**Six-axis arc welding robot arm**

**Who needs it**
- Makers of seats, frames and exhausts who weld small steel assemblies in tight, guarded cells.
- They lose time when the torch's lead catches on fixtures or wears out.

**What we sell**
- A floor-mounted arm, complete with wire feeder, torch and seam sensor.
- 3,000 a year.

**Performance**
- Payload 12 kg; reach 1,440 mm from the turning axis to the wrist centre.
- Load moments at the wrist: 22 N m about the roll and bend axes, 9.8 N m about the tool axis.
- Main axes reach at least 200°/s, wrist axes at least 400°/s.
- The whole arm turns at least 150° each way. The torch bends at least 100° each way.
- Repeats within 0.1 mm at the tool face.
- Welds at 300 A, 60 % duty.
- Holds its pose when power fails.

**Size and mass**
- At most 200 kg complete.
- Foot and sockets stand within 500 × 350 mm of floor.
- The forearm is at most 200 mm wide, to enter fixtures.

**Environment**
- Spatter, grinding dust and splashes: IP54.

**Must fit**
- Existing risers: four M16 bolts on a 260 mm square. It must also stand on bare concrete with M16 anchors.
- Existing tools: 62 mm spigot, eight M4 on a 56 mm circle, one 4 mm dowel.
- The present cabinet: one 200 V servo amplifier per axis, 24 V brake outputs.

**Cost**
- Works cost of the arm €11,000, without feeder, torch, sensor and cabinet.
- Tooling up to €500,000.

**Design reasoning**

**Where the torch lead goes**

The lead decides the layout, so I start there. Run outside, 100 mm off the bend axis, it needs 0.1 m × 3.49 rad = 350 mm of slack for 100° each way. That slack is the loop that catches on fixtures. I put the lead inside, along the roll axis and out through the tool flange. The given tool face fixes the hole: M4 threads on a 56 mm circle come in to 52 mm, so a 50 mm bore leaves 1 mm of wall.

The feeder can stand on the floor or ride on the arm. On the floor it pushes wire through more than 2 m of moving hose. Behind the elbow, the lead from feeder to wrist is about 0.74 m. I accept its 4.6 kg there.

The feeder must then pass the lower arm when the forearm swings over. A central arm would stand in its way. I set the lower arm on the robot's right and bow it outward, to 101 mm right of centre on its inner face. The feeder's metalwork reaches 82 mm.

**Links and loads**

The links are 155 mm forward to the shoulder, 614 mm to the elbow, 200 mm up to the roll axis and 640 mm to the wrist. Stretched out, that is 155 + 614 + √(640² + 200²) = 1,439.5 mm.

The shoulder's worst case is the stretched arm. The payload asks 12 × 9.81 × 1.28 + 22 = 173 N m. With estimated masses, the links and feeder add about 325 N m, so I need about 500 N m. A 2 kW motor of 6.4 N m through 121:1 at 80 % gives 620 N m, and the reducer is rated at 600. No balancer is needed, which saves money and room. At 230°/s this motor runs at 4,640 rpm.

The elbow needs about 165 N m. A 1 kW motor through 126:1 is limited by its reducer to 245 N m.

The base axis carries no gravity torque, only about 70 kg m² with the arm stretched. The same 1 kW motor, with a longer shaft, gives 3.2 × 109 × 0.8 × 0.98 = 273 N m rated and 820 N m at peak. It reaches 260°/s in about 0.4 s. The cables rise through the middle of this joint, so the reducer is hollow and the motor stands beside it, with 23 teeth driving 77.

These three reducers are cycloidal. They bear shock, and their own bearings carry the links.

**A wrist with a hole in it**

The wrist motors could sit behind the elbow and drive through nested tubes. Two more tubes round the lead, with bearings and bevel gears, would swell the forearm and add costly parts. I put two slim 200 W motors crosswise in the forearm, above the roll tube. It measures 174 mm over its covers.

The price is that their wires cross the roll axis. They wind 3.6 turns round the roll tube, and the coil opens and closes as the forearm rolls. Ahead of it they lie in a duct in the extruded tube, apart from the torch lead.

- **Roll:** a 200 W motor, belt 60:84 and a 50:1 strain wave reducer give about 29.5 N m against 22.
- **Bend:** a 25:25 belt drives an 80:1 strain wave reducer at the right prong. It is rated at 29 N m, against about 24.5 N m with the wrist's own weight.
- **Tool:** another strain wave unit would be simplest, but the hollow one at the roll axis is 113 mm across, and the wrist is only 110 × 94 mm. Instead a belt in the left prong, a mitre pair and a 13:90 spur pair give 24.9:1. At 9.8 N m the mitres carry 1.4 N m and the belt pulls about 41 N before losses. The gearing is rated at 10.7 N m. Bending the wrist also turns this train, so the controller corrects for it.

The two tool meshes together leave 2.2 minutes of arc. The torch's contact tip lies about 44 mm off the tool axis, so that is 0.03 mm there.

A rotary coupling in the flange's bore keeps the tool axis from twisting the lead. A glass-epoxy disc insulates torch and sensor from the arm, with separate screws to the flange and to the torch.

**Iron below, aluminium above**

Base and turret are sand-cast ductile iron. They lie near the turning axis, where mass costs little torque, and iron is stiff and cheap. Lower arm, elbow housing, forearm and wrist body are A356, which keeps the shoulder within its 600 N m.

At 3,000 a year the cost aim rules out milling these links from billet. Gravity dies should pay for themselves, and sand cores make the long links hollow. The dies ask for draft from a clear parting, so faces and bores get their accuracy on the mill. The lower arm's two joint faces look the same way and are cut in one set-up.

The thin forearm covers and the belt cover are die cast. Lids, guards and brackets are laser-cut steel, bent where needed. Shafts are turned and ground; highly loaded gears are hobbed and case-hardened. Motors, reducers, bearings, seals, belts and mitre gears are bought. S and U share one motor type apart from the shaft, and B and T share another.

**Stops**

Every motor has a spring-applied brake. Hard stops on the three main axes meet 1° past the software limits. Polyurethane is meant to take the drives' peak torque. At the shoulder that is 1,500 / 0.118 = 12.7 kN on a sleeve 25 mm long, which the arm's lug meets over about 20 mm. Its squeeze must be worked out; sleeve and lug may both have to be wider. In a crash at full speed a steel dog or pin is meant to bend and be renewed.

**Cables**

Two conduits run up the outside of the lower arm, 23 mm for motors and 32 mm for welding lines, in split holders. At 300 A and 60 % duty the current is 300 × √0.6 = 232 A rms. Six 10 mm² ropes share it at 39 A each, and they bear twist better than one thick cable. At the rear of the base a sealed connector box is walled off from the drained cable well. Two battery sockets let a fresh encoder battery go on before the old one comes off.

**Putting it together**

The base reducer goes into the turret, the turret onto the base, and the cable tube in from below. Two steel bars under the foot take the floor anchors; on a riser the base bolts down without them. Then come the S motor, the shoulder reducer, the lower arm and its motor. The elbow is built on the bench and bolted on, followed by forearm, roll tube and wrist. Shims set the mitre mesh, and the wrist cap swings on a dowel to set the spur mesh. The feeder goes on with its bracket, the harnesses are laid into open holders, and lids, forearm covers and torch go on last. Grease plugs, the motor box's lid and the forearm covers stay reachable from outside, and three M10 eyebolts lift the robot folded.

**Check against the brief**

- Payload and moments: the rated torques cover them by calculation at elbow, roll and bend. The tool axis is tightest, 10.7 N m against 9.8, and isn't shown until its belt and gears are worked out. The shoulder's 500 N m must be summed again from the drawn pieces. The life of gears and bearings is to be tested.
- Reach: met, 1,439.5 mm, or 1,440 rounded.
- Speed: met by gear ratio, 230°/s at the slowest main axis against 200, and 470°/s at the slowest wrist axis against 400.
- Travel: the joints give 170° each way at the base against 150. The bend is limited to 110° each way with torch and sensor on, against 100. Whether the leads last there is open.
- Repeatability: to be tested. The base's spur pair alone leaves about 0.12 mm of play at the stretched tool face, so it must mesh closer, or the controller approach each point from one side.
- 300 A at 60 %: the conductors are sized for it; heating is to be tested.
- Holding the pose: a brake on each motor; to be tested.
- Mass: met on estimate, 180 kg against 200. The budget is 167 kg; the pieces add up to about 177 kg, with 3 kg of wire beside that, so weight must come off or the budget rise.
- Floor: met, 433 × 310 mm without plugs, against 500 × 350.
- Forearm: met, 174 mm against 200.
- IP54: to be tested. The left wrist pivot relies on a sealed bearing alone; if that leaks, it needs a lip seal.
- Risers: met, four 18 mm holes on a 260 mm square. Tool face: met, 62 mm spigot, eight M4 on 56 mm, 4 mm dowel. Floor: the bars take four M16 anchors, but only with cap screws, as a nut is wider than the 26 mm counterbore; the pull on the concrete is to be worked out. Cabinet: six 200 V motors with 24 V brakes suit it, but the buyer must confirm that its amplifiers give 11 A at the shoulder and read the encoders.
- Works cost and tooling: not costed, and must be before release. Gravity dies, shared motors, no balancer and flat sheet parts serve it.

Some weak spots stay open. At the ends of travel the conduits, the coil and the torch lead bend tighter than long life wants. The roll axis still twists the torch lead, which is a wear part. Worn leads are what the buyers lose time over, so a flexing test must set when the lead is changed and how far the controller lets the axes go. That may cost some travel, but not below the 150° at the base and 100° at the bend that the brief asks. If the leads wear too fast even so, they need wider bends. The bending of dog and pins in a full-speed crash is untried. A stop that snaps could let the arm swing into the guard and whoever stands behind it, so before release each must hold in a crash at full speed with 12 kg on the stretched arm, without the brakes' help. One that fails must be made stronger. The model has none of these changes yet: it still has the full travel and the untested stops.

design.py (build123d, millimetres) builds the pieces and their assembly, and ends with product, the parts list, where each made piece names the folder of its shop programs. Its other words: bodies: what moves as one, the first standing still; joins: how the copies of a body hold; joints: a tree, each at 0 in the pose drawn; couples: gears, screws, belts and cables; cables: drawn only; order: each copy with the way it comes from, and how far; show: about six seconds of the product at work; stands: false if it is held, hung or bolted down; mounted: what a wall, door or bench holds; yearly: how many are made in a year; spec: the ratings, loads, sizes and flows of such a product; drives: what moves each axis; tools: tool points with their payload; harnesses: wires and cables with their ends, holds and runs, cut to length. Part 1 of 5:

FILE: design.py
"""Six-axis hollow-wrist arc welding robot: 12 kg payload, 1440 mm reach, with wire feeder and torch.

Every link has a frame of its own: x forward, y to the robot's left, z up, with the lower arm upright and the forearm level.
"""
import math
from bisect import bisect
from collections import defaultdict
from functools import cache
from itertools import accumulate
from typing import NamedTuple

from build123d import *


FRONT, REAR, LEFT, RIGHT, UP, DOWN = (1, 0, 0), (-1, 0, 0), (0, 1, 0), (0, -1, 0), (0, 0, 1), (0, 0, -1)
PITCH = {3: 0.5, 4: 0.7, 5: 0.8, 6: 1, 8: 1.25, 10: 1.5, 16: 2}
TAP_DRILL = {3: 2.5, 4: 3.3, 5: 4.2, 6: 5, 8: 6.8, 10: 8.5, 16: 14}
CLEAR = {3: 3.4, 4: 4.5, 5: 5.5, 6: 6.6, 8: 9, 10: 11}
HEAD = {3: (5.5, 2.5), 4: (7, 3), 5: (8.5, 4), 6: (10, 5), 8: (13, 6), 10: (16, 8), 16: (24, 14)}  # ISO 4762: across, key
BUTTON = {3: (5.7, 1.65, 2), 4: (7.6, 2.2, 2.5), 5: (9.5, 2.75, 3), 8: (14, 4.4, 5)}  # ISO 7380: across, height, key
KEYS = {8: (3, 1.2), 11: (4, 1.5), 19: (6, 2.5), 22: (6, 2.5)}  # by the shaft, as on servo motors: width, and rise above the shaft
KEY_PLAY = 0.2
LEAD_IN = 0.5
EDGE_BREAK, SHEET_BREAK = 0.4, 0.3  # on the milled rims and the sheet edges that a hand meets
SPIGOT_PLAY, PRESS = 0.04, 0.02
# Cap screws are class 12.9. All screws go in with medium threadlocker, grease plugs with thread sealant.


class Holes(NamedTuple):
    """Drilled holes whose mouths look along out. With thread, d is tapped that deep; sink is a counterbore (d, depth); pointed ones end in a cone."""
    out: tuple
    spots: list
    d: float
    depth: float
    thread: float = 0
    sink: tuple = (0, 0)
    pointed: bool = False


class Seat(NamedTuple):
    """A stepped bore, (d, depth) from the face at; that face is spot-faced (d, height of what is cleared above it)."""
    out: tuple
    at: tuple
    steps: list
    spot: tuple = ()


class Flat(NamedTuple):
    """A milled face: its middle, its size and the stock on it."""
    out: tuple
    at: tuple
    size: tuple
    stock: float = 6


class Rebate(NamedTuple):
    """A step round a face for a cover's gasket. The cover's bosses sit on the face, and so set the squeeze."""
    out: tuple
    at: tuple
    corners: list


class Rim(NamedTuple):
    """The broken edge of a milled face: round its corners, or on a circle of d from one angle to another. tip: how deep the chamfer mill's point runs."""
    out: tuple
    at: tuple
    corners: list = []
    d: float = 0
    arc: tuple = (0, 360)
    tip: float = 1.5


class Notch(NamedTuple):
    """A round-ended slot in a face that looks along out; it runs from at toward an edge."""
    out: tuple
    at: tuple
    toward: tuple
    length: float
    depth: float = 5
    width: float = 5


class Motor(NamedTuple):
    """A servo motor: flange on z = 0, shaft along +z, sockets toward +x. lengths: winding, brake, encoder; shaft: d, end, shoulder."""
    name: str
    square: float
    lengths: tuple
    pilot: tuple
    shaft: tuple
    circle: float
    screw: int
    grams: int


class Cycloid(NamedTuple):
    """A cycloidal reducer: carrier face on z = 0, motor toward +z. flange: d, from, to; screws: count, circle, size."""
    name: str
    carrier: float
    case: tuple
    flange: tuple
    bore: float
    case_screws: tuple
    carrier_screws: tuple
    ratio: float
    grams: int


def facing(at, out):
    return Plane(origin=at, x_dir=LEFT if out[0] else FRONT, z_dir=out)


def ring(count, circle, at=(0, 0, 0), out=UP, start=0.0):
    """Points evenly spaced on a bolt circle."""
    turns = [math.radians(start + 360 * k / count) for k in range(count)]
    return [tuple(facing(at, out).from_local_coords((circle / 2 * math.cos(t), circle / 2 * math.sin(t), 0))) for t in turns]


def tapped(out, spots, d, thread):
    return Holes(out, spots, d, thread + 3 * PITCH[d], thread)


def tapped_ring(screws, at, out, thread, start=0.0):
    return tapped(out, ring(*screws[:2], at, out, start), screws[2], thread)


def clear_ring(screws, at, out, depth, start=0.0, sink=(0, 0)):
    return Holes(out, ring(*screws[:2], at, out, start), CLEAR[screws[2]], depth, sink=sink)


def square_rim(out, at, wide, high):
    return Rim(out, at, [(x * wide / 2, y * high / 2, 1) for x, y in ((-1, -1), (1, -1), (1, 1), (-1, 1))])


def dowel_hole(circle, d, at, out, angle, into=None):
    """A reamed hole for half of a dowel 2.5 d long; into: the side that it is drilled from, if that isn't out."""
    return Holes(into or out, ring(1, circle, at, out, angle), d, math.ceil(1.25 * d) + 1)


def carrier_dowel(unit, at, out, start=0.0, into=None):
    count, circle, screw = unit.carrier_screws
    return dowel_hole(circle + 8, screw - 2, at, out, start + 180 / count, into)


# ---------------------------------------------------------------- skeleton
SHOULDER_X, SHOULDER_Z = 155, 450
ARM_LENGTH = 614
ROLL_Z = 200
WRIST_X = 640
FLANGE_X = 100
WRIST_BORE = 50
POSE = {"S": 5, "L": 21, "U": -20, "R": 3, "B": 37, "T": -35}
# At each joint's zero a 5 mm setting key lies in the two zero marks across it; the encoders are mastered there.
# These are the bare robot's ranges; with torch and seam sensor on, the controller's B limit is set to 110 each way.
TRAVEL = {"S": (-170, 170), "L": (-90, 155), "U": (-85, 155), "R": (-200, 200), "B": (-150, 150), "T": (-455, 455)}

SOLE_BAR = (50, 310, 30)
SOLE_HIGH = SOLE_BAR[2]
BASE = Pos(0, 0, SOLE_HIGH) * Rot(0, 0, -90)
TURRET = BASE * Rot(0, 0, POSE["S"])
ARM = TURRET * Pos(SHOULDER_X, 0, SHOULDER_Z) * Rot(0, POSE["L"], 0)
ELBOW = ARM * Pos(0, 0, ARM_LENGTH) * Rot(0, -POSE["U"], 0)
FOREARM = ELBOW * Pos(0, 0, ROLL_Z) * Rot(POSE["R"], 0, 0)
WRIST = FOREARM * Pos(WRIST_X, 0, 0) * Rot(0, -POSE["B"], 0)
FLANGE = WRIST * Rot(POSE["T"], 0, 0)

# ---------------------------------------------------------------- drives
SERVO = "200 V with 24 V brake and absolute encoder"
MOTOR_L = Motor(f"AC servo motor 2 kW 6.4 N m {SERVO}", 110, (72, 28, 24), (95, 5), (22, 40, 7), 130, 8, 7600)
MOTOR_U = Motor(f"AC servo motor 1 kW 3.2 N m {SERVO}", 100, (78, 30, 26), (80, 5), (19, 36, 7), 115, 6, 5500)
MOTOR_S = MOTOR_U._replace(name=f"{MOTOR_U.name}, long shaft", shaft=(19, 45, 8))
MOTOR_R = Motor(f"AC servo motor 200 W 0.64 N m {SERVO}", 60, (44, 22, 20), (50, 3), (11, 16, 5.2), 70, 4, 1400)
MOTOR_BT = Motor(f"slim AC servo motor 200 W 0.64 N m 7000 rpm {SERVO}", 40, (84, 22, 22), (30, 2.5), (8, 12.5, 4.8), 46, 3, 950)
REDUCER_S = Cycloid("hollow cycloidal reducer size 50C 32.54:1 490 N m", 150, (176, 66), (222, 28, 50), 66, (12, 204, 8), (8, 118, 10), 32.54, 14600)
REDUCER_L = Cycloid("cycloidal reducer size 60N 121:1 600 N m", 120, (140, 62), (183, 28, 50), 38, (12, 164, 8), (12, 96, 10), 121, 8900)
REDUCER_U = Cycloid("cycloidal reducer size 25N 126:1 245 N m", 90, (105, 58), (133, 24, 44), 34, (12, 120, 6), (12, 70, 8), 126, 3800)
# Both strain wave units are sealed, and greased for life.
REDUCER_R = "large-bore strain wave reducer size 32 50:1 43 N m with crossed roller bearing"
REDUCER_B = "high-torque strain wave reducer size 17 80:1 29 N m with crossed roller bearing"
R_RATIO, B_RATIO = 50, 80
S_MODULE, S_PINION_TEETH, S_GEAR_TEETH = 2, 23, 77
T_MODULE, T_PINION_TEETH, T_GEAR_TEETH, T_SHIFT = 0.8, 13, 90, 0.35
MITRE_MODULE, MITRE_TEETH = 1.5, 16
BACKLASH, T_BACKLASH = 0.05, 0.008  # of the module, on each gear; T's two meshes leave 2.2 minutes of arc at the flange
BELT_PITCH, BELT_BACK, PITCH_LINE, GROOVE_D, GROOVE_DEPTH, TOOTH_TIP_R = 3, 1.3, 0.38, 2, 1.2, 0.35  # HTD 3M
R_TEETH, B_TEETH, T_TEETH = (60, 84), (25, 25), (20, 72)
STOCK_BELTS = (417, 627, 657)
R_CASE_D, R_PILOT_D, R_OUTPUT_D = 113, 92, 80
R_CASE_SCREWS, R_OUTPUT_SCREWS, R_PULLEY_SCREWS = (8, 104, 4), (8, 69, 5), (4, 63, 3)
B_CASE_D, B_FLANGE_D, B_OUTPUT_D = 64, 80, 44
B_CASE_SCREWS, B_OUTPUT_SCREWS = (6, 72, 3), (8, 32, 4)
CORD, GROOVE = 2, (1.55, 2.8)  # O-ring cord; its groove's depth and width
S_FACE_RING, HUB_FACE_RING = 84, 54  # recesses for the O-rings under the carriers
FOAM, FOAM_GAP, RIM_GASKET = 1.5, 1, 3  # gaskets: free, squeezed, and the width on a cover's rim

# ---------------------------------------------------------------- hard stops
# Polyurethane takes the drives' peak torque. In a crash at full speed the tough dog or pin bends, takes up the energy, and is then renewed.
OVERTRAVEL = 1  # the buffers meet so many degrees past the controller's limits
DOG_R, DOG_D, DOG_LENGTH, DOG_SEAT, DOG_BLADE = 122.5, 22, 80, 36, (14, 40)  # the blade's thickness and length
DOG_PAD = (17, 26, 6)
STOP_PIN_D, STOP_PIN_LENGTH, STOP_SLEEVE = 25, 65, (40, 25)
STOPS = {"L": (118, 238), "U": (95, 35)}  # each pin's radius and angle
STOP_SEATS = {"L": 30, "U": 40}  # how deep it is pressed in

# ---------------------------------------------------------------- base
FOOT, FOOT_HIGH, ANCHOR_SQUARE, FOOT_DOWEL = 300, 20, 260, 92
DRUM_R, BASE_TOP, BASE_WALL = 148, 174, 9
WELL_FLOOR, DECK_UNDER, S_CARRIER_Z, TROUGH_Z, STOP_LUG_TOP = 25, 110, 126, 127, 160
FOOT_CORNER, DATUM_AT = 18, (FOOT / 2 - 2, 0, FOOT_HIGH / 2)
PANEL_X, PANEL_Z, PANEL_HALF = -245, 71, 102
FOOT_SIDE = [(FOOT / 2, FOOT / 2, FOOT_CORNER), (-FOOT / 2, FOOT / 2, FOOT_CORNER), (-FOOT / 2, PANEL_HALF, 2), (PANEL_X, PANEL_HALF, 1)]
PANEL_SIDE = [(PANEL_HALF - 0.3, 0, 1), (PANEL_HALF - 3.4, -139.2, 5)]  # the panel face from the rear
CABLE_TUBE_D, CABLE_TUBE_TOP = 60, 274
CABLE_TUBE_SCREWS, FLOOR_COVER_SCREWS, FLOOR_COVER_Z = (4, 76, 4), (4, 216, 5), 7
DRAIN_Y, DRAIN_Z = 36.5, 117  # old grease leaves from under the S reducer
# A wall parts the sealed connector box from the drained cable well
ENTRY_AT, ENTRY, ENTRY_WINDOW = (-112, 0, 46), (120, 58, 17), (86, 36)  # cable entry frame for the 16B cut-out
ENTRY_SCREWS = [(y, z) for y in (-51.5, 51.5) for z in (-16, 16)]
PANEL_SCREWS = [(y, z) for y in (-88, 88) for z in (-44, 0, 44)]
ANCHORS = [(x * ANCHOR_SQUARE / 2, y * ANCHOR_SQUARE / 2, FOOT_HIGH) for x in (-1, 1) for y in (-1, 1)]
SOLE_DOWELS = [(0, k * FOOT_DOWEL, SOLE_HIGH) for k in (-1, 1)]  # a round pin and a diamond pin
SOLE_CUTS = {  # the site's M16 floor anchors hold each bar down
    "foot threads": Holes(UP, [(0, k * ANCHOR_SQUARE / 2, SOLE_HIGH) for k in (-1, 1)], 16, SOLE_HIGH + 6, SOLE_HIGH + 4),
    "floor anchors": Holes(UP, [(0, k * 62, SOLE_HIGH) for k in (-1, 1)], 18, SOLE_HIGH, sink=(26, 17)),
    "dowel holes": Holes(UP, SOLE_DOWELS, 8, 11),
    "top edge": square_rim(UP, (0, 0, SOLE_HIGH), *SOLE_BAR[:2]),
    "bottom edge": square_rim(DOWN, (0, 0, 0), *SOLE_BAR[:2]),
}
BASE_CUTS = {
    "foot": Flat(DOWN, (-50, 0, 0), (410, 310)),
    "foot edge": Rim(DOWN, (0, 0, 0), FOOT_SIDE + [(x, -y, r) for x, y, r in FOOT_SIDE[::-1]]),
    "tube bore": Seat(DOWN, (0, 0, DECK_UNDER), [(CABLE_TUBE_D + 2 * GROOVE[0], GROOVE[1]), (CABLE_TUBE_D, 24)], (140, 4)),
    "carrier screws": clear_ring(REDUCER_S.carrier_screws, (0, 0, DECK_UNDER), DOWN, 18, 22.5),
    "tube screws": tapped_ring(CABLE_TUBE_SCREWS, (0, 0, DECK_UNDER), DOWN, 8, 45),
    "cover seat": Seat(DOWN, (0, 0, 0), [(FLOOR_COVER_SCREWS[1] + 18, FLOOR_COVER_Z)]),
    "cover screws": tapped_ring(FLOOR_COVER_SCREWS, (0, 0, FLOOR_COVER_Z), DOWN, 11, 45),
    "drain groove": Notch(DOWN, (0, 112, 0), LEFT, 42, 3),
    "dowel holes": Holes(DOWN, [(x, k * y, 0) for x, y in ((ANCHOR_SQUARE / 2, FOOT_DOWEL), (-FOOT_DOWEL, ANCHOR_SQUARE / 2)) for k in (-1, 1)], 8, FOOT_HIGH),
    "right weep hole": Holes(RIGHT, [(-30, 4 - DRUM_R, TROUGH_Z + 3)], 7, 18, pointed=True),
    "left weep hole": Holes(LEFT, [(-30, DRUM_R - 4, TROUGH_Z + 3)], 7, 18, pointed=True),
    "grease drain": Holes(LEFT, [(0, DRUM_R - 2, DRAIN_Z)], 10, DRUM_R - 1 - DRAIN_Y, 14, pointed=True),
    "grease way": Holes(UP, [(0, DRAIN_Y, S_CARRIER_Z)], 5, S_CARRIER_Z - DRAIN_Z),
    "rim": Flat(UP, (0, 0, BASE_TOP), (300, 300)),
    "rim edge": Rim(UP, (0, 0, BASE_TOP), d=2 * DRUM_R - 7.5),
    "zero mark": Notch(UP, (DRUM_R - 7, 0, BASE_TOP), FRONT, 8),
    "carrier seat": Seat(UP, (0, 0, S_CARRIER_Z + 4), [(REDUCER_S.carrier, 4), (S_FACE_RING, 4 + GROOVE[0])], (180, 4)),
    "carrier dowel": carrier_dowel(REDUCER_S, (0, 0, S_CARRIER_Z), UP, 22.5),
    "earth bolt": Holes(UP, [(PANEL_X + 10, 84, 140)], 8, 19, 15, (18, 1.5)),
    "anchor holes": Holes(UP, ANCHORS, 18, FOOT_HIGH + 1, sink=(32, 2)),
    "datum face": Flat(FRONT, DATUM_AT, (296, 24), 8),
    "datum edge": square_rim(FRONT, DATUM_AT, FOOT, FOOT_HIGH)._replace(tip=0.7),
    "panel face": Flat(REAR, (PANEL_X, 0, PANEL_Z), (210, 150)),
    "panel edge": Rim(REAR, (PANEL_X, 0, 0), PANEL_SIDE + [(-y, z, r) for y, z, r in PANEL_SIDE[::-1]]),
    "panel screws": tapped(REAR, [(PANEL_X, y, PANEL_Z + z) for y, z in PANEL_SCREWS], 5, 11),
    "entry screws": tapped(REAR, [(ENTRY_AT[0], y, ENTRY_AT[2] + z) for y, z in ENTRY_SCREWS], 5, BASE_WALL + 2),
}

# ---------------------------------------------------------------- turret
SKIRT_R, TURRET_R, TURRET_TOP, SHOULDER_R = 171, 157, 272, 101
TURRET_UNDER = S_CARRIER_Z + REDUCER_S.flange[2]
# The robot is lifted by three M10 eyebolts, in the turret's two ears and its shoulder, folded to L -30 and U -70.
EAR_Y, EAR_TOP = 188, 199
S_MOTOR_ANGLE, S_MOTOR_Z, S_GEAR_Z, S_GEAR_WIDTH, S_BEARING_Z = 120, 264, 220, 16, 244
S_MOTOR_AT = ring(1, S_MODULE * (S_PINION_TEETH + S_GEAR_TEETH), (0, 0, S_MOTOR_Z), UP, S_MOTOR_ANGLE)[0]
L_CARRIER_Y, L_MOTOR_Y = -18, 70
L_SEAT_Y = L_CARRIER_Y + REDUCER_L.flange[2]
L_MOTOR_AT = (SHOULDER_X, L_MOTOR_Y, SHOULDER_Z)
L_STOP_AT = ring(1, 2 * STOPS["L"][0], (SHOULDER_X, -6, SHOULDER_Z), RIGHT, STOPS["L"][1])[0]
TURRET_BRACKET_AT = (-35, -120, 266)
TURRET_BRACKET = Pos(TURRET_BRACKET_AT) * Rot(0, 0, -100)
TIE_POST_Y, TIE_POST_HIGH = -48, 80
TURRET_BRACKET_SCREWS = [(-16, 0), (10, 0)]
FLOAT = 0.5  # the room beside a bearing ring that is free to slide
TURRET_CUTS = {
    "underside": Flat(DOWN, (0, 0, TURRET_UNDER), (350, 350)),
    "skirt edge": Rim(DOWN, (0, 0, TURRET_UNDER), d=2 * SKIRT_R),
    "S case seat": Seat(DOWN, (0, 0, TURRET_UNDER), [(REDUCER_S.case[0], 18)]),
    "S bearing seat": Seat(DOWN, (0, 0, S_BEARING_Z), [(90, 10 + FLOAT), (84, 12), (75, 20), (CABLE_TUBE_D + 2, 50)], (104, 4)),
    "S case screws": tapped_ring(REDUCER_S.case_screws, (0, 0, TURRET_UNDER), DOWN, 20),
    "stop dog": Holes(DOWN, [(DOG_R, 0, TURRET_UNDER)], DOG_D, DOG_SEAT),
    "S zero mark": Notch(DOWN, (DRUM_R - 7, 0, TURRET_UNDER), FRONT, 34, 3),
    "fixture holes": Holes(DOWN, ring(4, 2 * SKIRT_R - 14, (0, 0, TURRET_UNDER), DOWN)[1:], 6.6, 32),
    "S motor seat": Seat(UP, S_MOTOR_AT, [(MOTOR_S.pilot[0], 6), (56, 22)], (114, 9)),
    "S motor screws": tapped_ring((4, MOTOR_S.circle, MOTOR_S.screw), S_MOTOR_AT, UP, 12, S_MOTOR_ANGLE + 45),
    "bracket pad": Seat(UP, TURRET_BRACKET_AT, [], (68, 8)),
    "bracket screws": tapped(UP, [tuple((TURRET_BRACKET * Pos(*p)).position) for p in TURRET_BRACKET_SCREWS], 6, 11),
    "tie post": Holes(UP, [(0, TIE_POST_Y, TURRET_TOP)], 8, 14, 12, (17, 2)),
    "S grease ports": Holes(UP, [(-115, -25, TURRET_TOP), (35, -115, TURRET_TOP)], 6, 30, 16, (14, 6)),
    "ear eyes": Holes(UP, [(0, k * EAR_Y, EAR_TOP) for k in (-1, 1)], 10, 26, 24, (25, 3)),
    "shoulder eye": Holes(UP, [(SHOULDER_X - 21, 42, SHOULDER_Z + SHOULDER_R)], 10, 29.5, 25, (25, 7)),
    "L case seat": Seat(RIGHT, (SHOULDER_X, 0, SHOULDER_Z), [(REDUCER_L.flange[0] + 2, L_SEAT_Y), (REDUCER_L.case[0], 47)], (206, 14)),
    "shoulder edge": Rim(RIGHT, (SHOULDER_X, 0, SHOULDER_Z), d=2 * SHOULDER_R, arc=(-24, 196)),
    "L case screws": tapped_ring(REDUCER_L.case_screws, (SHOULDER_X, L_SEAT_Y, SHOULDER_Z), RIGHT, 15),
    "L zero mark": Notch(RIGHT, (SHOULDER_X + SHOULDER_R - 11, 0, SHOULDER_Z), FRONT, 14),
    "stop pad": Seat(RIGHT, L_STOP_AT, [], (STOP_SLEEVE[0] + 2, 14)),
    "stop pin": Holes(RIGHT, [L_STOP_AT], STOP_PIN_D - PRESS, STOP_SEATS["L"]),
    "L motor seat": Seat(LEFT, L_MOTOR_AT, [(MOTOR_L.pilot[0], 6), (60, 25)], (152, 3)),
    "L motor screws": tapped_ring((4, MOTOR_L.circle, MOTOR_L.screw), L_MOTOR_AT, LEFT, 15, 45),
    "L grease port": Holes(LEFT, [(SHOULDER_X, L_MOTOR_Y, SHOULDER_Z + 63)], 6, 25, 10),
}
# The S motor's corners have spot faces of their own, so that a wall stands between its seat and the S seal's
S_MOTOR_CORNERS = {f"S motor corner {k + 1}": Seat(UP, spot, [], (44, 9)) for k, spot in enumerate(TURRET_CUTS["S motor screws"].spots)}
TURRET_CUTS |= S_MOTOR_CORNERS
COLUMN = [  # z, x from, x to, y from, y to, fullness left and right
    (198, 10, 162, -62, 110, (2.6, 2.4)), (255, 22, 180, -58, 125, (3.5, 2.4)), (300, 34, 201, -32, 126, (3.6, 2.6)),
    (340, 44, 222, -14, 124, (4, 3)), (374, 52, 236, -8, 108, (4, 3)), (408, 58, 246, -5, 74, (4, 3)), (445, 62, 250, -5, 52, (4, 3))]

# ---------------------------------------------------------------- lower arm
HUB_R, TOP_HUB_R, ARM_WALL = 88, 66, 10
U_CARRIER_Y, U_GAP_Y = -75, -60
GUARD_PAD_Y, GUARD_SCREWS_Z = -186, (375, 415)
STOP_LUGS = {"L": (0, -43, -21), "U": (ARM_LENGTH, -102, -63)}  # the hub's z, y from, y to
CORE_HOLE_D, ARM_CORE_HOLES = 40, [(0, -101, 300), (0, -108, 420)]
ARM_ROWS = [  # z, y from, y to, half depth, fullness
    (-HUB_R, -62, -12, HUB_R, 4.5), (40, -74, -13, 83, 4.5), (90, -92, -24, 69, 4.5), (130, -108, -45, 60, 4.5),
    (185, -130, -70, 55, 4.5), (255, -158, -89, 52, 4.5), (350, -176, -97, 50, 4.5), (440, -180, -101, 50, 4.5),
    (510, -168, -93, 53, 4.5), (565, -147, -76, 61, 4.5), (ARM_LENGTH + TOP_HUB_R, -124, -70, TOP_HUB_R, 4.5)]
ARM_CUTS = {
    "L carrier seat": Seat(LEFT, (0, -2, 0), [(REDUCER_L.case[0] + 4, 12), (REDUCER_L.carrier, -2 - L_CARRIER_Y),
                                              (HUB_FACE_RING, GROOVE[0] - 2 - L_CARRIER_Y)], (196, 7)),
    "U carrier seat": Seat(LEFT, (0, U_GAP_Y - 1, ARM_LENGTH), [(REDUCER_U.case[0] + 4, 10), (REDUCER_U.carrier, U_GAP_Y - 1 - U_CARRIER_Y),
                                                                (HUB_FACE_RING, GROOVE[0] + U_GAP_Y - 1 - U_CARRIER_Y)], (144, 6)),
    "L screw well": Seat(RIGHT, (0, -40, 0), [], (118, 3)),
    "U screw well": Seat(RIGHT, (0, -99, ARM_LENGTH), [], (88, 3)),
    "L carrier screws": clear_ring(REDUCER_L.carrier_screws, (0, -40, 0), RIGHT, 23),
    "U carrier screws": clear_ring(REDUCER_U.carrier_screws, (0, -99, ARM_LENGTH), RIGHT, 25),
    "L carrier dowel": carrier_dowel(REDUCER_L, (0, L_CARRIER_Y, 0), LEFT)._replace(pointed=True),
    "U carrier dowel": carrier_dowel(REDUCER_U, (0, U_CARRIER_Y, ARM_LENGTH), LEFT)._replace(pointed=True),
    "L zero mark": Notch(LEFT, (HUB_R + 2, -2, 0), FRONT, 8),
    "U zero mark": Notch(LEFT, (1 - TOP_HUB_R, U_GAP_Y - 1, ARM_LENGTH), REAR, 8),
    "accessory threads": Holes(FRONT, [(56, -100, 185), (53, -123, 255)], 6, 16, 14),
    "grease ports": Holes(RIGHT, [(0, -38, 0), (0, -97, ARM_LENGTH)], 6, 22, 10),
    "guard pad": Flat(RIGHT, (0, GUARD_PAD_Y, sum(GUARD_SCREWS_Z) / 2), (50, 90)),
    "guard screws": tapped(RIGHT, [(0, GUARD_PAD_Y, z) for z in GUARD_SCREWS_Z], 8, 16),
}

# ---------------------------------------------------------------- elbow housing
ELBOW_R, ROLL_R, NECK_LEFT, NECK_RIGHT = 76, 64, 36, -57
U_SEAT_Y, U_MOTOR_AT = U_CARRIER_Y + REDUCER_U.flange[2], (0, 3, 0)
ROLL_REAR, ROLL_FRONT = 132, 255
R_SEAT_X, R_OUTPUT_X, R_BEARING_X = 185, 198, 226
BOX_Y, BOX_Z, BOX_HALF, BOX_FRONT = -138, 190, 54, 230
BOX_SIDE = [(BOX_FRONT, BOX_HALF, 23), (ROLL_REAR + FOAM_GAP, BOX_HALF, 1)]
R_MOTOR_AT = (ROLL_REAR, -99, BOX_Z)
R_PLATE_SCREWS = [(y, z) for y in (-13, 13) for z in (-41, 41)]
BELT_COVER = [(BOX_Y + 1, -ROLL_R, 10), (ROLL_R, -ROLL_R, 63), (ROLL_R, ROLL_R, 63), (-22, ROLL_R, 50), (-47, 44, 30), (BOX_Y + 1, 44, 10)]
BELT_COVER_SCREWS = [(-130, 143), (-130, 237), (-64, 143), (-64, 237)]
LID_X = (ROLL_REAR + BOX_FRONT) / 2
LID_SCREWS = [(x, z) for x in (-24, 24) for z in (-42, 42)]
FEEDER_BRACKET_SCREWS = [(72, 58), (96, 26), (106, 76)]
ELBOW_CORE_HOLES = [(152, NECK_LEFT - 6, 78), (190, NECK_LEFT - 6, 112)]
R_CABLE_HOLE, R_CABLE_HOLE_D = (204, R_MOTOR_AT[1], BOX_Z - BOX_HALF + 1), 32  # under the motor's plugs
U_STOP_AT = ring(1, 2 * STOPS["U"][0], (0, NECK_RIGHT + 2, 0), RIGHT, STOPS["U"][1])[0]
ELBOW_CUTS = {
    "U case seat": Seat(RIGHT, (0, U_GAP_Y + 1, 0), [(REDUCER_U.flange[0] + 2, U_SEAT_Y - U_GAP_Y - 1), (REDUCER_U.case[0], 44), (84, 52)], (158, 7)),
    "barrel edge": Rim(RIGHT, (0, U_GAP_Y + 1, 0), d=2 * ELBOW_R - 3),
    "U case screws": tapped_ring(REDUCER_U.case_screws, (0, U_SEAT_Y, 0), RIGHT, 12),
    "U zero mark": Notch(RIGHT, (11 - ELBOW_R, U_GAP_Y + 1, 0), REAR, 14),
    "stop pad": Seat(RIGHT, U_STOP_AT, [], (STOP_SLEEVE[0] + 2, 6)),
    "stop pin": Holes(RIGHT, [U_STOP_AT], STOP_PIN_D - PRESS, STOP_SEATS["U"]),
    "lid face": Flat(RIGHT, (LID_X, BOX_Y, BOX_Z), (112, 120)),
    "lid edge": Rim(RIGHT, (0, BOX_Y, BOX_Z), BOX_SIDE + [(x, -z, r) for x, z, r in BOX_SIDE[::-1]]),
    "lid screws": tapped(RIGHT, [(LID_X + x, BOX_Y, BOX_Z + z) for x, z in LID_SCREWS], 4, 10),
    "U motor seat": Seat(LEFT, U_MOTOR_AT, [(MOTOR_U.pilot[0], 6), (56, 14)], (136, 40)),
    "U motor screws": tapped_ring((4, MOTOR_U.circle, MOTOR_U.screw), U_MOTOR_AT, LEFT, 12, 45),
    "bracket pad": Seat(LEFT, (78, NECK_LEFT, 55), [], (120, 5)),
    "bracket screws": tapped(LEFT, [(x, NECK_LEFT, z) for x, z in FEEDER_BRACKET_SCREWS], 8, 18),
    "R bearing seat": Seat(FRONT, (ROLL_FRONT, 0, ROLL_Z), [(110, ROLL_FRONT - R_BEARING_X + FLOAT), (103, 54)], (134, 6)),
    "front edge": Rim(FRONT, (ROLL_FRONT, 0, ROLL_Z), d=2 * ROLL_R - 3.3),
    "R zero mark": Notch(FRONT, (ROLL_FRONT, 0, ROLL_Z + ROLL_R - 3.5), UP, 6, 4),
    "accessory thread": tapped(FRONT, [(BOX_FRONT + 2, -88, BOX_Z)], 4, 5),
    "rear face": Flat(REAR, (ROLL_REAR, -38, 202), (216, 140)),
    "gasket rebate": Rebate(REAR, (ROLL_REAR, 0, ROLL_Z), [(y, -z, r) for y, z, r in BELT_COVER]),
    "gate face": Flat(REAR, (1.5 - ELBOW_R, -20, 0), (100, 40)),
    "R case seat": Seat(REAR, (ROLL_REAR, 0, ROLL_Z), [(R_CASE_D + 1, R_SEAT_X - ROLL_REAR), (R_PILOT_D, 71)]),
    "R case screws": tapped_ring(R_CASE_SCREWS, (R_SEAT_X, 0, ROLL_Z), REAR, 9, 22.5),
    "plate screws": tapped(REAR, [(ROLL_REAR, R_MOTOR_AT[1] + y, BOX_Z + z) for y, z in R_PLATE_SCREWS], 4, 9),
    "cover screws": tapped(REAR, [(ROLL_REAR, y, z) for y, z in BELT_COVER_SCREWS], 4, 10),
    "cable hole": Seat(DOWN, R_CABLE_HOLE, [(R_CABLE_HOLE_D, 20)], (40, 6)),
    "grease port": Holes(DOWN, [(0, -11, -ELBOW_R)], 6, 37, 13, (14, 3)),
}
NECK = [(0, -40), (52, -54, 20), (160, 36, 300), (248, 124, 30), (248, 190), (142, 190), (142, 125), (28, 66, 20), (0, 30)]

# ---------------------------------------------------------------- forearm
NECK_X, NECK_R, FOREARM_SEAT_X = 257, 56, 290
SIDE_Y, FORK_Y, FORK_ROOT, FORK_FULL = 67, 57, 447, 535
COVER_DEPTH, COVER_WALL, COVER_GRIP = 20, 2.5, 8
ROLL_TUBE_D, ROLL_TUBE_ENDS, TUBE_SCREW_X = 54, (52, 446), 280
TUBE_SCREW_AT = (TUBE_SCREW_X, 0, NECK_R - 4)  # on a spot face
DUCT_WEB, DUCT_END = (-15, -13.5), 296  # under this web the wrist motors' lead has a duct of its own
ROOT_BORE = 84
PLATE_X, MOTOR_Z, MOTOR_OFFSET, PLATE_SPAN = 377, 49, 24, 112
BELT_Y, BELT_WIDTH = 73, 6
B_MARK_X = 24
FOREARM_SIDE = [(294, 0), (299, -14, 10), (467, -12, 400), (688, -59, 46), (688, 40, 46), (432, 80, 500), (323, 80, 16), (297, 36, 40)]
SIDE_COVER = [(*FOREARM_SIDE[0], 20), *FOREARM_SIDE[1:]]
COVER_SCREWS = [(302, 10), (456, -6), (456, 69), (578, -28), (578, 50)]
FOREARM_CUTS = {
    "neck": Seat(REAR, (NECK_X, 0, 0), [(85 + SPIGOT_PLAY, 4), (ROLL_TUBE_D + 0.1, 38)], (124, 7)),
    "neck screws": clear_ring(R_OUTPUT_SCREWS, (NECK_X + 4, 0, 0), REAR, 33, 22.5),
    "neck dowel": dowel_hole(R_OUTPUT_SCREWS[1], 4, (NECK_X + 4, 0, 0), REAR, 0),
    "tube screw pad": Seat(UP, TUBE_SCREW_AT, [], (8, 4)),
    "tube screw": Holes(UP, [TUBE_SCREW_AT], 5, 30, 27),
    "R zero mark": Notch(REAR, (NECK_X, 0, NECK_R), UP, 6, 4),
    "B zero mark": Notch(DOWN, (WRIST_X + B_MARK_X, FORK_Y + 3, -45), RIGHT, 6, 12),
    "screw face": Seat(FRONT, (FOREARM_SEAT_X, 0, 0), [], (80, 5)),
}
for side, way in (("right", RIGHT), ("left", LEFT)):
    FOREARM_CUTS |= {
        f"{side} face": Flat(way, (490, way[1] * SIDE_Y, 14), (410, 150)),
        f"{side} gasket rebate": Rebate(way, (0, way[1] * SIDE_Y, 0), [(x, -way[1] * z, r) for x, z, r in SIDE_COVER]),
        f"{side} pivot bore": Seat(way, (WRIST_X, way[1] * SIDE_Y, 0), [(B_CASE_D, 12)]),
        f"{side} pivot screws": tapped_ring(B_CASE_SCREWS, (WRIST_X, way[1] * SIDE_Y, 0), way, 11, 30),
        f"{side} plate screws": tapped(way, [(PLATE_X + k * PLATE_SPAN / 2, way[1] * SIDE_Y, MOTOR_Z) for k in (-1, 1)], 4, 10),
        f"{side} cover screws": tapped(way, [(x, way[1] * SIDE_Y, z) for x, z in COVER_SCREWS], 4, 11),
    }

# ---------------------------------------------------------------- wrist
CHEEK_R, CHEEK_IN, CHEEK_OUT, NOSE_HALF, NOSE_CORNER = 38, 26, 55, 47, 28
NOSE_X, CAP_LENGTH = 74, 19
CAP_GAP = 0.2  # the cap bears on the T bearing's outer ring alone, and clamps it to the nose
B_OUTPUT_Y, B_WEB, PIVOT_BEARING_Y = -37, 7, 48
T_SHAFT_Y = T_MODULE * (T_PINION_TEETH + T_GEAR_TEETH) / 2
T_GEAR_X, T_GEAR_WIDTH, T_GEAR_BORE = 65.5, 8, 60
MITRE_FRONT, MITRE_BACK, MITRE_SHIM = 8.5, 15, 0.5  # from the cones' apex; the shims are picked to set the mesh
MITRE_SEAT, SLEEVE_LENGTH, INPUT_SPACER = MITRE_BACK + MITRE_SHIM, 17.5, 1.5
PINION_BEARINGS_X = (MITRE_SEAT + SLEEVE_LENGTH, MITRE_SEAT + 2 * SLEEVE_LENGTH + 7)
INPUT_BEARINGS_Y = (T_SHAFT_Y + MITRE_SEAT, T_SHAFT_Y + MITRE_SEAT + 7 + INPUT_SPACER)
SPACER_SCREW_AT = (48, T_SHAFT_Y, -39.5)  # on a spot face
SWIVEL_X, SWIVEL_EAR, SWIVEL_FLOOR, SWIVEL_SCREWS = 52, 4, 84, (2, 70, 3)
CAP_SCREWS = [(y, z) for y in (-38, 38) for z in (-30, 30)]
CAP_PIVOT = (-22, 42)  # the cap swings about this dowel until the T gear meshes without play, and is then screwed tight
SPIGOT_D, TOOL_SCREWS = 62, (8, 56, 4)
WRIST_CUTS = {
    "nose face": Flat(FRONT, (NOSE_X, 0, 0), (116, 100)),
    "gear room": Seat(FRONT, (NOSE_X, 0, 0), [(79, 10), (58, 17), (54, 32)]),
    "shaft bore": Seat(FRONT, (NOSE_X, T_SHAFT_Y, 0), [(22, NOSE_X - PINION_BEARINGS_X[0]), (20, 58)]),
    "cap screws": tapped(FRONT, [(NOSE_X, y, z) for y, z in CAP_SCREWS], 4, 10),
    "cap dowel": Holes(FRONT, [(NOSE_X, *CAP_PIVOT)], 3, 5),
    "pivot seat": Seat(LEFT, (0, CHEEK_OUT, 0), [(52 - PRESS / 2, CHEEK_OUT - PIVOT_BEARING_Y), (47, 8), (42, 30), (41, CHEEK_OUT - B_OUTPUT_Y - B_WEB)]),
    "spacer screw pad": Seat(DOWN, SPACER_SCREW_AT, [], (8, 6)),
    "spacer screw": Holes(DOWN, [SPACER_SCREW_AT], 4, 32, 30.5, (5, 18.5)),
    "zero mark": Notch(DOWN, (B_MARK_X, 43, -40), LEFT, 10, 7),
    "grease inlet": Holes(REAR, [(-CHEEK_R, T_SHAFT_Y, 0)], 8, 19, 14, (15, 1.5)),  # a driver reaches the mitre gear's screw through it
    "grease outlet": Holes(DOWN, [(NOSE_X - 6, 0, -NOSE_HALF)], 5, 11, 9),
    "swivel face": Flat(REAR, (SWIVEL_X, 0, 0), (20, 100), 3),
    "swivel screws": tapped_ring(SWIVEL_SCREWS, (SWIVEL_X, 0, 0), REAR, 7.5, 90),
    "output seat": Seat(RIGHT, (0, B_OUTPUT_Y - 2, 0), [(B_OUTPUT_D, 2)], (B_CASE_D + 2, 18)),
    "output screws": clear_ring(B_OUTPUT_SCREWS, (0, B_OUTPUT_Y, 0), RIGHT, B_WEB + 1),
    "output dowel": dowel_hole(B_OUTPUT_SCREWS[1], 3, (0, B_OUTPUT_Y, 0), RIGHT, 22.5),
}
CAP_CUTS = {  # flange sealant fills the gap behind the cap, and is not drawn
    "bearing seat": Seat(DOWN, (0, 0, 0), [(86, 8 - CAP_GAP), (80, 11), (71, 13)]),
    "dowel": Holes(DOWN, [(*CAP_PIVOT, 0)], 3, 5),
    "seal seat": Seat(UP, (0, 0, CAP_LENGTH), [(75, 7)]),
    "screws": Holes(UP, [(y, z, CAP_LENGTH) for y, z in CAP_SCREWS], CLEAR[4], CAP_LENGTH, sink=(8, 7)),
    "zero mark": Notch(UP, (46, 0, CAP_LENGTH), FRONT, 12, 4),  # in line with the flange's dowel
}

# ---------------------------------------------------------------- dress
HOLDER, HOLDER_PITCH = (30, 84, 40), 44
HOLDER_PLATE, HOLDER_SCREW = (24, 80, 3), (6, 60)  # one screw through sheet, both halves and cover plate draws a holder shut
CONDUITS_D, BUNDLES_D = (23, 32), (17, 23)  # motor harness, welding lines
GUARD_X, GUARD_Y, GUARD_Z, GUARD_HOLDER_Z = 52, -277, (230, 565), 325
SHELF_Z, SHELF_X, LATTICE_Y, ELBOW_HOLDER = 154, (-243, 66), -82, (40, -48)
CHEEK_WINDOW = (40, 36, 14, 56)  # the cables' way through the feeder bracket: height, straight length, x, depth under the shelf
COIL_X, COIL_R, COIL_START, COIL_END, COIL_TIE_Y, WRIST_PLUG_X = (59, 95), 38.5, 135, 4 * 360, -64, 9  # the wrist lead's coil round the roll tube
FEEDER_X, FEEDER_Y, FEEDER_TOP = (-204, -16), (-74, 100), 332
STAY_SCREWS, FEEDER_SCREWS = ([(x, y) for x in (-170, -50)] for y in (-50, 4))
ADAPTER_D, ADAPTER_FRONT, SENSOR_PLATE, TORCH_SCREWS = 100, 112, 6, (4, 86, 5)
TORCH_PILOT, TORCH_DOWEL = 44, (0, 43)  # both pass the sensor plate into the adapter
TORCH_X = ADAPTER_FRONT + SENSOR_PLATE
TORCH_BEND_AT, TORCH_BEND, TORCH_TIP = 262, 22, 134
GUARD_SHEET, TURRET_SHEET, RING_SHEET, SHELF_SHEET, STAY_SHEET, PANEL_SHEET, PLATE_SHEET = 4, 4, 4, 8, 5, 2.5, 2.5
GUARD_HOLDER_Y, TURRET_HOLDER_X, SHELF_BEND, STAY_BEND = -230, 60, 12, 7.5
MAIN_SOCKET, WELD_SOCKET, USER_SOCKET, GAS_INLET, EARTH_STUD = (-30, -26), (48, -26), (56, 26), (24, 28), (16, 4)  # on the connector plate
MAIN_SOCKET_SCREWS = [(x, y) for x in (-41.5, 41.5) for y in (-16, 16)]  # heavy-duty housing size 10B: 83 x 32, cut-out 60 x 35
BOARD_AT, BOARD, BOARD_HOLES, STANDOFF = (-48, 26), (52, 36, 1.6), [(x, y) for x in (-21.5, 21.5) for y in (-13.5, 13.5)], 8
BATTERY_AT, BATTERY_SCREWS = (-6, 26), [(0, -12), (0, 12)]
SENSOR_SCREWS = [(0, -66), (0, -94)]


# ================================================================ modelling helpers
def outline(corners):
    """A face within straight edges; a third number rounds that corner."""
    face = Face(Wire.make_polygon([(*c[:2], 0) for c in corners]))
    for x, y, radius in (c for c in corners if len(c) == 3):
        face = face.fillet_2d(radius, [face.vertices().sort_by_distance((x, y, 0))[0]])
    return face if face.normal_at().Z > 0 else -face


def box_corners(x0, x1, y0, y1, radius):
    return [(x0, y0, radius), (x1, y0, radius), (x1, y1, radius), (x0, y1, radius)]


def oblong(*sizes):
    return outline(box_corners(*sizes))


def inset(corners, width):
    """Rounded corners, moved so that the outline runs width further in."""
    points = [Vector(c[:2]) for c in corners]
    runs = [(b - a).normalized() for a, b in zip(points, points[1:] + points[:1])]
    turn = math.copysign(1, sum(runs[k - 1].cross(run).Z for k, run in enumerate(runs)))
    moved = []
    for k, (x, y, radius) in enumerate(corners):
        a, b = runs[k - 1], runs[k]
        shift = Vector(0, 0, turn).cross(a + b) * (width / (1 + a.dot(b)))
        moved.append((x + shift.X, y + shift.Y, radius - width * math.copysign(1, turn * a.cross(b).Z)))
    return moved


def disc(d, x=0, y=0):
    return Face(Wire.make_circle(d / 2, Plane((x, y, 0))))


def slot(d, travel, x, y):
    a, b, r = x - travel / 2, x + travel / 2, d / 2
    return Face(Wire([Edge.make_line((a, y - r), (b, y - r)), Edge.make_three_point_arc((b, y - r), (b + r, y), (b, y + r)),
                      Edge.make_line((b, y + r), (a, y + r)), Edge.make_three_point_arc((a, y + r), (a - r, y), (a, y - r))]))


def pierced(face, *openings):
    return face.cut(*openings).faces()[0]


def turned(profile, at=(0, 0, 0), out=UP, mode=Mode.ADD):
    """Revolves (r, z) corners about the line through at."""
    plane = facing(at, out)
    revolve(Plane(plane.origin, plane.x_dir, -plane.y_dir) * outline(profile), Axis(at, out), mode=mode)


def sleeve(bore, d, z0, z1, edge=0.0):
    """The profile of a plain ring or pin, with its outer edges chamfered."""
    outer = [(d / 2 - edge, z0), (d / 2, z0 + edge), (d / 2, z1 - edge), (d / 2 - edge, z1)] if edge else [(d / 2, z0), (d / 2, z1)]
    return [(bore / 2, z0), *outer, (bore / 2, z1)]


def slab(face, z0, z1, plane=Plane.XY, mode=Mode.ADD):
    extrude(plane.offset(z0) * face, z1 - z0, dir=plane.z_dir, mode=mode)


def drafted(face, height, edge=0.0, draft=1.5):
    """A boss on the XY plane that narrows as it rises (or sinks), with a rounded top edge."""
    solid = Solid.extrude(face, (0, 0, height))
    walls = [f for f in solid.faces() if abs(f.normal_at().Z) < 0.5]
    solid = solid.draft(walls, Plane.XY, draft if height > 0 else -draft)
    return solid.fillet(edge, solid.faces().sort_by(Axis.Z)[-1 if height > 0 else 0].edges()) if edge else solid


def ridge(at, out, pull, size, stock=8):
    """Drafts a face that stands across the parting: it falls 1.5 degrees each way from the line through at."""
    half, fall = size / 2, size / 2 * math.tan(math.radians(1.5))
    slab(outline([(-half, -fall), (0, 0), (half, -fall), (half, stock), (-half, stock)]), -half, half, Plane(at, pull, Vector(pull).cross(Vector(out))), Mode.SUBTRACT)


def break_edge(rim):
    """Takes a 45 degree chamfer off the rim of a face."""
    plane, beyond = facing(rim.at, rim.out), rim.tip - EDGE_BREAK
    if rim.corners:
        floor = outline(inset(rim.corners, -beyond))
        chip = Solid.extrude(floor, (0, 0, rim.tip)).cut(drafted(floor, rim.tip, draft=45))
        add(plane.offset(-rim.tip) * chip, mode=Mode.SUBTRACT)
    else:
        r, (start, stop) = rim.d / 2, rim.arc
        chip = Rot(0, 0, start) * (Plane.XZ * outline([(r - EDGE_BREAK, 0), (r + beyond, -rim.tip), (r + beyond, 0)]))
        revolve(plane * chip, Axis(rim.at, rim.out), stop - start, mode=Mode.SUBTRACT)


def machine(*cuts):
    """Takes milled faces, seats and holes out of the part being built."""
    for cut in cuts:
        if isinstance(cut, Flat):
            with Locations(facing(cut.at, cut.out)):
                Box(*cut.size, cut.stock, align=(Align.CENTER, Align.CENTER, Align.MIN), mode=Mode.SUBTRACT)
        elif isinstance(cut, Rebate):
            slab(pierced(*(outline(inset(cut.corners, width)) for width in (-8.5, RIM_GASKET + 0.2))), -FOAM_GAP, 1, facing(cut.at, cut.out), Mode.SUBTRACT)
        elif isinstance(cut, Rim):
            break_edge(cut)
        elif isinstance(cut, Notch):
            slab(slot(cut.width, cut.length, cut.length / 2, 0), -cut.depth, 0, Plane(cut.at, cut.toward, cut.out), Mode.SUBTRACT)
        elif isinstance(cut, Seat):
            profile, top = [(0, cut.spot[1]), (cut.spot[0] / 2, cut.spot[1]), (cut.spot[0] / 2, 0)] if cut.spot else [(0, 0)], 0
            for k, (d, depth) in enumerate(cut.steps):
                profile += [(d / 2 + LEAD_IN, -top), (d / 2, -top - LEAD_IN)] if has_lead_in(cut, k) else [(d / 2, -top)]
                profile, top = profile + [(d / 2, -depth)], depth
            turned(profile + [(0, -top)], cut.at, cut.out, Mode.SUBTRACT)
        else:
            steps = [cut.sink] * bool(cut.sink[0]) + ([(cut.d, cut.thread), (TAP_DRILL[cut.d], cut.depth)] if cut.thread else [(cut.d, cut.depth)])
            tops = [0] + [depth for _, depth in steps]
            profile = [(0, 0), *(p for (d, depth), top in zip(steps, tops) for p in ((d / 2, -top), (d / 2, -depth))), (0, -cut.depth - 0.3 * steps[-1][0] * cut.pointed)]
            drill = Solid.revolve(Plane.XZ * outline(profile), 360, Axis.Z)
            add([facing(spot, cut.out).location * drill for spot in cut.spots], mode=Mode.SUBTRACT)


def has_lead_in(seat, step):
    """A step is chamfered if the shoulder above it is wide enough."""
    return step == 0 or seat.steps[step - 1][0] - seat.steps[step][0] >= 7


def section(x, y0, y1, z0, z1, above, below, slope):
    """A full, rounded outline across X, widest at z = 0, from where both halves lean in by slope."""
    y, half, edges = (y0 + y1) / 2, (y1 - y0) / 2, []
    for high, power in ((z1, above), (z0, below)):
        lean = min(slope * abs(high), 0.6 * half)
        turns = [k * math.pi / 400 for k in range(401)]
        rise = [abs(math.sin(t)) ** (2 / power) if 0 < k < 400 else 0 for k, t in enumerate(turns)]
        fine = [Vector(x, y + (half - lean * r) * math.copysign(abs(math.cos(t)) ** (2 / power), math.cos(t)), high * r) for t, r in zip(turns, rise)]
        run = [0, *accumulate((b - a).length for a, b in zip(fine, fine[1:]))]
        spots = [(bisect(run, run[-1] * k / 12) - 1, run[-1] * k / 12) for k in range(1, 12)]
        points = [fine[0], *(fine[i] + (fine[i + 1] - fine[i]) * ((s - run[i]) / (run[i + 1] - run[i])) for i, s in spots), fine[-1]]
        ways = [Vector(0, -lean, way * high).normalized() * (run[-1] / 12) for way in (1, -1)]
        edges.append(Edge.make_spline(points, ways, parameters=list(range(13)), scale=False))
    return Wire(edges)


def barrel_end(row, radius):
    """Rows that close a limb as a barrel about y."""
    x, y0, y1, z0, z1, *full = row
    return [(x + radius * (1 - math.sqrt(1 - f * f)), y0, y1, z0 * f, z1 * f, *full) for f in (0.12, 0.2, 0.3, 0.4, 0.5, 0.6, 0.7, 0.8, 0.87, 0.93, 0.97, 0.99, 1)]


def even(rows, count):
    """Rows at even steps, on curves that pass through the given ones and never overshoot them."""
    steps = [math.hypot(b[0] - a[0], max(abs(v - u) for u, v in zip(a[1:5], b[1:5]))) for a, b in zip(rows, rows[1:])]
    rates = [[(v - u) / h for u, v in zip(a, b)] for a, b, h in zip(rows, rows[1:], steps)]
    slopes = [rates[0], *([2 * p * q / (p + q) if p * q > 0 else 0 for p, q in zip(a, b)] for a, b in zip(rates, rates[1:])), rates[-1]]
    out = []
    for i in range(count):
        s, k = i * sum(steps) / (count - 1), 0
        while k < len(steps) - 1 and s > steps[k]:
            s, k = s - steps[k], k + 1
        t, h = s / steps[k], steps[k]
        out.append([(1 + 2 * t) * (1 - t) ** 2 * a + t * (1 - t) ** 2 * h * p + t * t * (3 - 2 * t) * b + t * t * (t - 1) * h * q
                    for a, b, p, q in zip(rows[k], rows[k + 1], slopes[k], slopes[k + 1])])
    return out


def limb(rows, plane, count, draft=1.5):
    """A smooth cast body along the plane's x, through rows (x, y0, y1, z0, z1, fullness above, below), parted at z = 0."""
    rows = even(rows, count)
    near = [(rows[max(k - 1, 0)], rows[min(k + 1, count - 1)]) for k in range(count)]
    steep = [min(math.hypot(1, max(abs(b[1] - a[1]), abs(b[2] - a[2])) / (b[0] - a[0])), 4) for a, b in near]
    return Solid.make_loft([plane * section(*r, math.tan(math.radians(draft)) * s) for r, s in zip(rows, steep)])


def polar(radius, angle):
    return (radius * math.cos(angle), radius * math.sin(angle), 0)

def half_tooth(module, teeth, r, shift, backlash):
    """Half the angle that a 20 degree involute tooth spans at radius r."""
    pressure = math.radians(20)
    roll = math.acos(min(module * teeth / 2 * math.cos(pressure) / r, 1))
    return (math.pi / 2 + 2 * shift * math.tan(pressure) - backlash) / teeth + math.tan(pressure) - pressure - math.tan(roll) + roll


def spur(module, teeth, shift=0.0, backlash=BACKLASH):
    """The face of an involute gear, with a tooth on +x."""
    pitch = module * teeth / 2
    base, root, tip = pitch * math.cos(math.radians(20)), pitch + (shift - 1.25) * module, pitch + (shift + 1) * module
    foot = max(base, root)

    def half(r):
        return half_tooth(module, teeth, r, shift, backlash)

    edges, step = [], 2 * math.pi / teeth
    for middle in (k * step for k in range(teeth)):
        for side in (-1, 1):
            edges.append(Edge.make_three_point_arc(*(polar(r, middle + side * half(r)) for r in (foot, pitch, tip))))
            if foot > root:
                edges.append(Edge.make_line(*(polar(r, middle + side * half(r)) for r in (root, foot))))
        edges.append(Edge.make_three_point_arc(*(polar(tip, middle + k * half(tip)) for k in (-1, 0, 1))))
        edges.append(Edge.make_three_point_arc(*(polar(root, middle + a) for a in (half(root), step / 2, step - half(root)))))
    return Face(Wire(edges))


# ================================================================ castings: the shape as cast, its cores, and the machined piece
SIDE_VIEW = Plane.XZ  # x forward, y up, z to the robot's right
ALONG_ARM = Plane((0, 0, 0), UP, REAR)
ALONG_COLUMN = Plane((0, 0, 0), UP, LEFT)


def stop_lug_outline():
    """A wedge on the trough's rear wall, whose sides lie flat on the dog's pads."""
    lean, reach = math.radians(180 - TRAVEL["S"][1] - OVERTRAVEL), DOG_BLADE[0] / 2 + DOG_PAD[2]
    (x0, y0), (x1, y1) = ((-r, r * math.tan(lean) - reach / math.cos(lean)) for r in (DOG_R - 9, DRUM_R - BASE_WALL))
    return outline([(x0, -y0, 2), (x0, y0, 2), (x1, y1), (x1, -y1)])


@cache
def base_skin():
    deck = S_CARRIER_Z + 7
    with BuildPart() as skin:
        with Locations((0, 0, -3)):
            add(drafted(oblong(-FOOT / 2, FOOT / 2, -FOOT / 2, FOOT / 2, FOOT_CORNER), FOOT_HIGH + 3, 1.5))
            add(drafted(oblong(PANEL_X - 6, -80, -PANEL_HALF, PANEL_HALF, 8), 143, 6, 1.2))  # connector box
        turned([(0, 5), (DRUM_R - 0.5, 5), (DRUM_R - 3.8, BASE_TOP + 3), (0, BASE_TOP + 3)])
        turned([(0, deck), (84, deck), (86, TROUGH_Z), (135, TROUGH_Z, 3), (136.5, BASE_TOP + 3), (0, BASE_TOP + 3)], mode=Mode.SUBTRACT)
        with Locations((0, 0, TROUGH_Z - 1)):
            add(drafted(stop_lug_outline(), STOP_LUG_TOP - TROUGH_Z + 1, draft=1.1))
    return skin.part


@cache
def base_room():
    """The cable well and the connector box, joined by the window in their wall."""
    inner, (wall, _, z), (wide, high) = DRUM_R - BASE_WALL, ENTRY_AT, ENTRY_WINDOW
    with BuildPart() as room:
        turned([(0, -33), (99, -33), (100, -3), (99, WELL_FLOOR), (inner, WELL_FLOOR, 6), (inner - 2, DECK_UNDER - 2, 8), (0, DECK_UNDER - 2)])
        slab(oblong(-DRUM_R, DRUM_R, 0, DECK_UNDER, 1), -DRUM_R, wall + BASE_WALL, Plane.YZ, Mode.SUBTRACT)
        slab(oblong(-wide / 2, wide / 2, z - high / 2, z + high / 2, 6), wall - 5, wall + 20, Plane.YZ)
        slab(oblong(-90, 90, 14, DECK_UNDER - 2, 10), -160, wall, Plane.YZ)
        slab(oblong(-90, 90, 14, 130, 10), PANEL_X + 18, -152, Plane.YZ)
        slab(oblong(-78, 78, 22, 124, 10), PANEL_X - 20, PANEL_X + 20, Plane.YZ)
    return room.part


def make_base():
    skin, room = base_skin(), base_room()
    with BuildPart() as base:
        add(skin)
        add(room, mode=Mode.SUBTRACT)
        machine(*BASE_CUTS.values())
    return base.part


@cache
def turret_skin():
    with BuildPart() as skin:
        turned([(0, TURRET_UNDER - 8), (SKIRT_R, TURRET_UNDER - 8), (SKIRT_R, 199, 7), (TURRET_R + 1, 206, 7), (TURRET_R - 1, TURRET_TOP + 1, 20), (0, TURRET_TOP + 1)])
        ridge((0, 0, TURRET_TOP), UP, LEFT, 350)
        ridge((0, 0, TURRET_UNDER - 6), DOWN, LEFT, 350)
        for side in (LEFT, RIGHT):  # lifting ears
            add(facing((0, side[1] * (EAR_Y - 28), EAR_TOP - 10.5), side) * drafted(oblong(-21, 21, -10.5, 10.5, 6), 45, 3, 2))
        add(limb([(*row[:5], *row[5]) for row in COLUMN], ALONG_COLUMN, 16))
        turned([(0, -7), (SHOULDER_R - 0.2, -3), (SHOULDER_R, 0), (SHOULDER_R - 1.5, 46, 24), (81, L_MOTOR_Y + 2, 4), (0, L_MOTOR_Y + 2)], (SHOULDER_X, 0, SHOULDER_Z), LEFT)
        turned([(0, 2.5), (77, 2.5, 2), (79, 60), (0, 60)], L_MOTOR_AT, LEFT, Mode.SUBTRACT)
    return skin.part


@cache
def turret_rooms():
    """The gear room with the hollow of the column, and the shoulder's bore."""
    with BuildPart() as gears:
        add(limb([(232, 58, 124, -64, 24, 2.6, 3), (270, 50, 166, -70, 68, 2.8, 3), (305, 52, 186, -54, 70, 2.8, 3), (340, 60, 206, -41, 68, 3, 4),
                  (374, 68, 220, -33, 53, 3, 4), (392, 74, 224, -31, 36, 3, 4)], ALONG_COLUMN.offset(40), 12))
        turned([(0, -30), (114, -30), (114, 6, 6), (101, 19, 6), (101, 50, 6), (86, 64, 6), (86, 130), (0, 130)], (SHOULDER_X, 0, SHOULDER_Z), LEFT, Mode.SUBTRACT)
        turned([(0, 0), (25, 0), (23, STOP_SEATS["L"] + 12, 4), (0, STOP_SEATS["L"] + 12)], L_STOP_AT, LEFT, Mode.SUBTRACT)
        turned([(0, 135), (84, 135), (84, 203, 4), (145, 203, 8), (145, 246, 8), (60, 247, 3), (54, S_BEARING_Z - 3), (27, S_BEARING_Z - 3), (27, 306), (0, 306)])
        turned([(0, 0), (26, 0), (24, DOG_SEAT + 10, 4), (0, DOG_SEAT + 10)], (DOG_R + 4, 0, TURRET_UNDER), UP, Mode.SUBTRACT)
        ridge((0, 0, 136), DOWN, LEFT, 170)
        ridge((0, 0, 305), UP, LEFT, 56)
    with BuildPart() as shoulder:
        turned([(0, -45), (87, -45), (89, 0), (88, L_SEAT_Y - 3), (67, L_SEAT_Y - 3), (66, 44), (27, 44), (25, 105), (0, 105)], (SHOULDER_X, 0, SHOULDER_Z), LEFT)
    return gears.part, shoulder.part


def make_turret():
    skin, rooms = turret_skin(), turret_rooms()
    with BuildPart() as turret:
        add(skin)
        add(rooms, mode=Mode.SUBTRACT)
        machine(*TURRET_CUTS.values())
    return turret.part


def stop_lugs(axis):
    """A web across a hub. Its two ends are radial faces that meet the stop pin squarely."""
    (radius, angle), (z, y0, y1) = STOPS[axis], STOP_LUGS[axis]
    past, thick = math.radians(OVERTRAVEL) + math.asin(STOP_SLEEVE[0] / 2 / radius), 18 / radius
    low, high = (math.radians(angle + limit) + side * past for limit, side in zip(TRAVEL[axis], (-1, 1)))
    tips = [(*polar(radius + 9, turn)[:2], 4) for turn in (low, low - thick, high + thick, high)]
    crest = 1.04 * max(tips[1][1], tips[2][1], key=abs)
    with BuildPart() as web:
        slab(Pos(0, z) * outline([(0, 0), *tips[:2], (0, crest), *tips[2:]]), -y1 - 1, 1 - y0, SIDE_VIEW)
        ridge((0, y1, z), LEFT, FRONT, 260)
        ridge((0, y0, z), RIGHT, FRONT, 260)
    return web.part


@cache
def lower_arm_skin():
    rows = [(z, y0, y1, -half, half, full, full) for z, y0, y1, half, full in ARM_ROWS]
    lugs = [stop_lugs(axis) for axis in STOP_LUGS]
    with BuildPart() as skin:
        add(limb(barrel_end(rows[0], HUB_R) + rows[1:-1] + barrel_end(rows[-1], -TOP_HUB_R)[::-1], ALONG_ARM, 40))
        turned([(0, -48), (HUB_R - 6, -48), (HUB_R + 7, -10, 20), (HUB_R + 7, 4), (0, 4)], (0, 0, 0), LEFT)
        turned([(0, -106), (TOP_HUB_R - 7, -106), (TOP_HUB_R + 4, -70, 20), (TOP_HUB_R + 4, U_GAP_Y + 4), (0, U_GAP_Y + 4)], (0, 0, ARM_LENGTH), LEFT)
        ridge((0, 3, 0), LEFT, FRONT, 200)
        ridge((0, U_GAP_Y + 3, ARM_LENGTH), LEFT, FRONT, 150)
        add(lugs)
        for z in GUARD_SCREWS_Z:  # bosses for the cable guard
            turned([(0, 168), (19, 168), (14, 2 - GUARD_PAD_Y), (0, 3 - GUARD_PAD_Y)], (0, 0, z), RIGHT)
    return skin.part


def lower_arm_core_holes():
    with BuildPart() as prints:
        for x, y, z in ARM_CORE_HOLES:
            turned(sleeve(0, CORE_HOLE_D, -20, 42), (x, y, z), LEFT)
            ridge((x, y + 40, z), LEFT, FRONT, 50)
    return prints.solids()
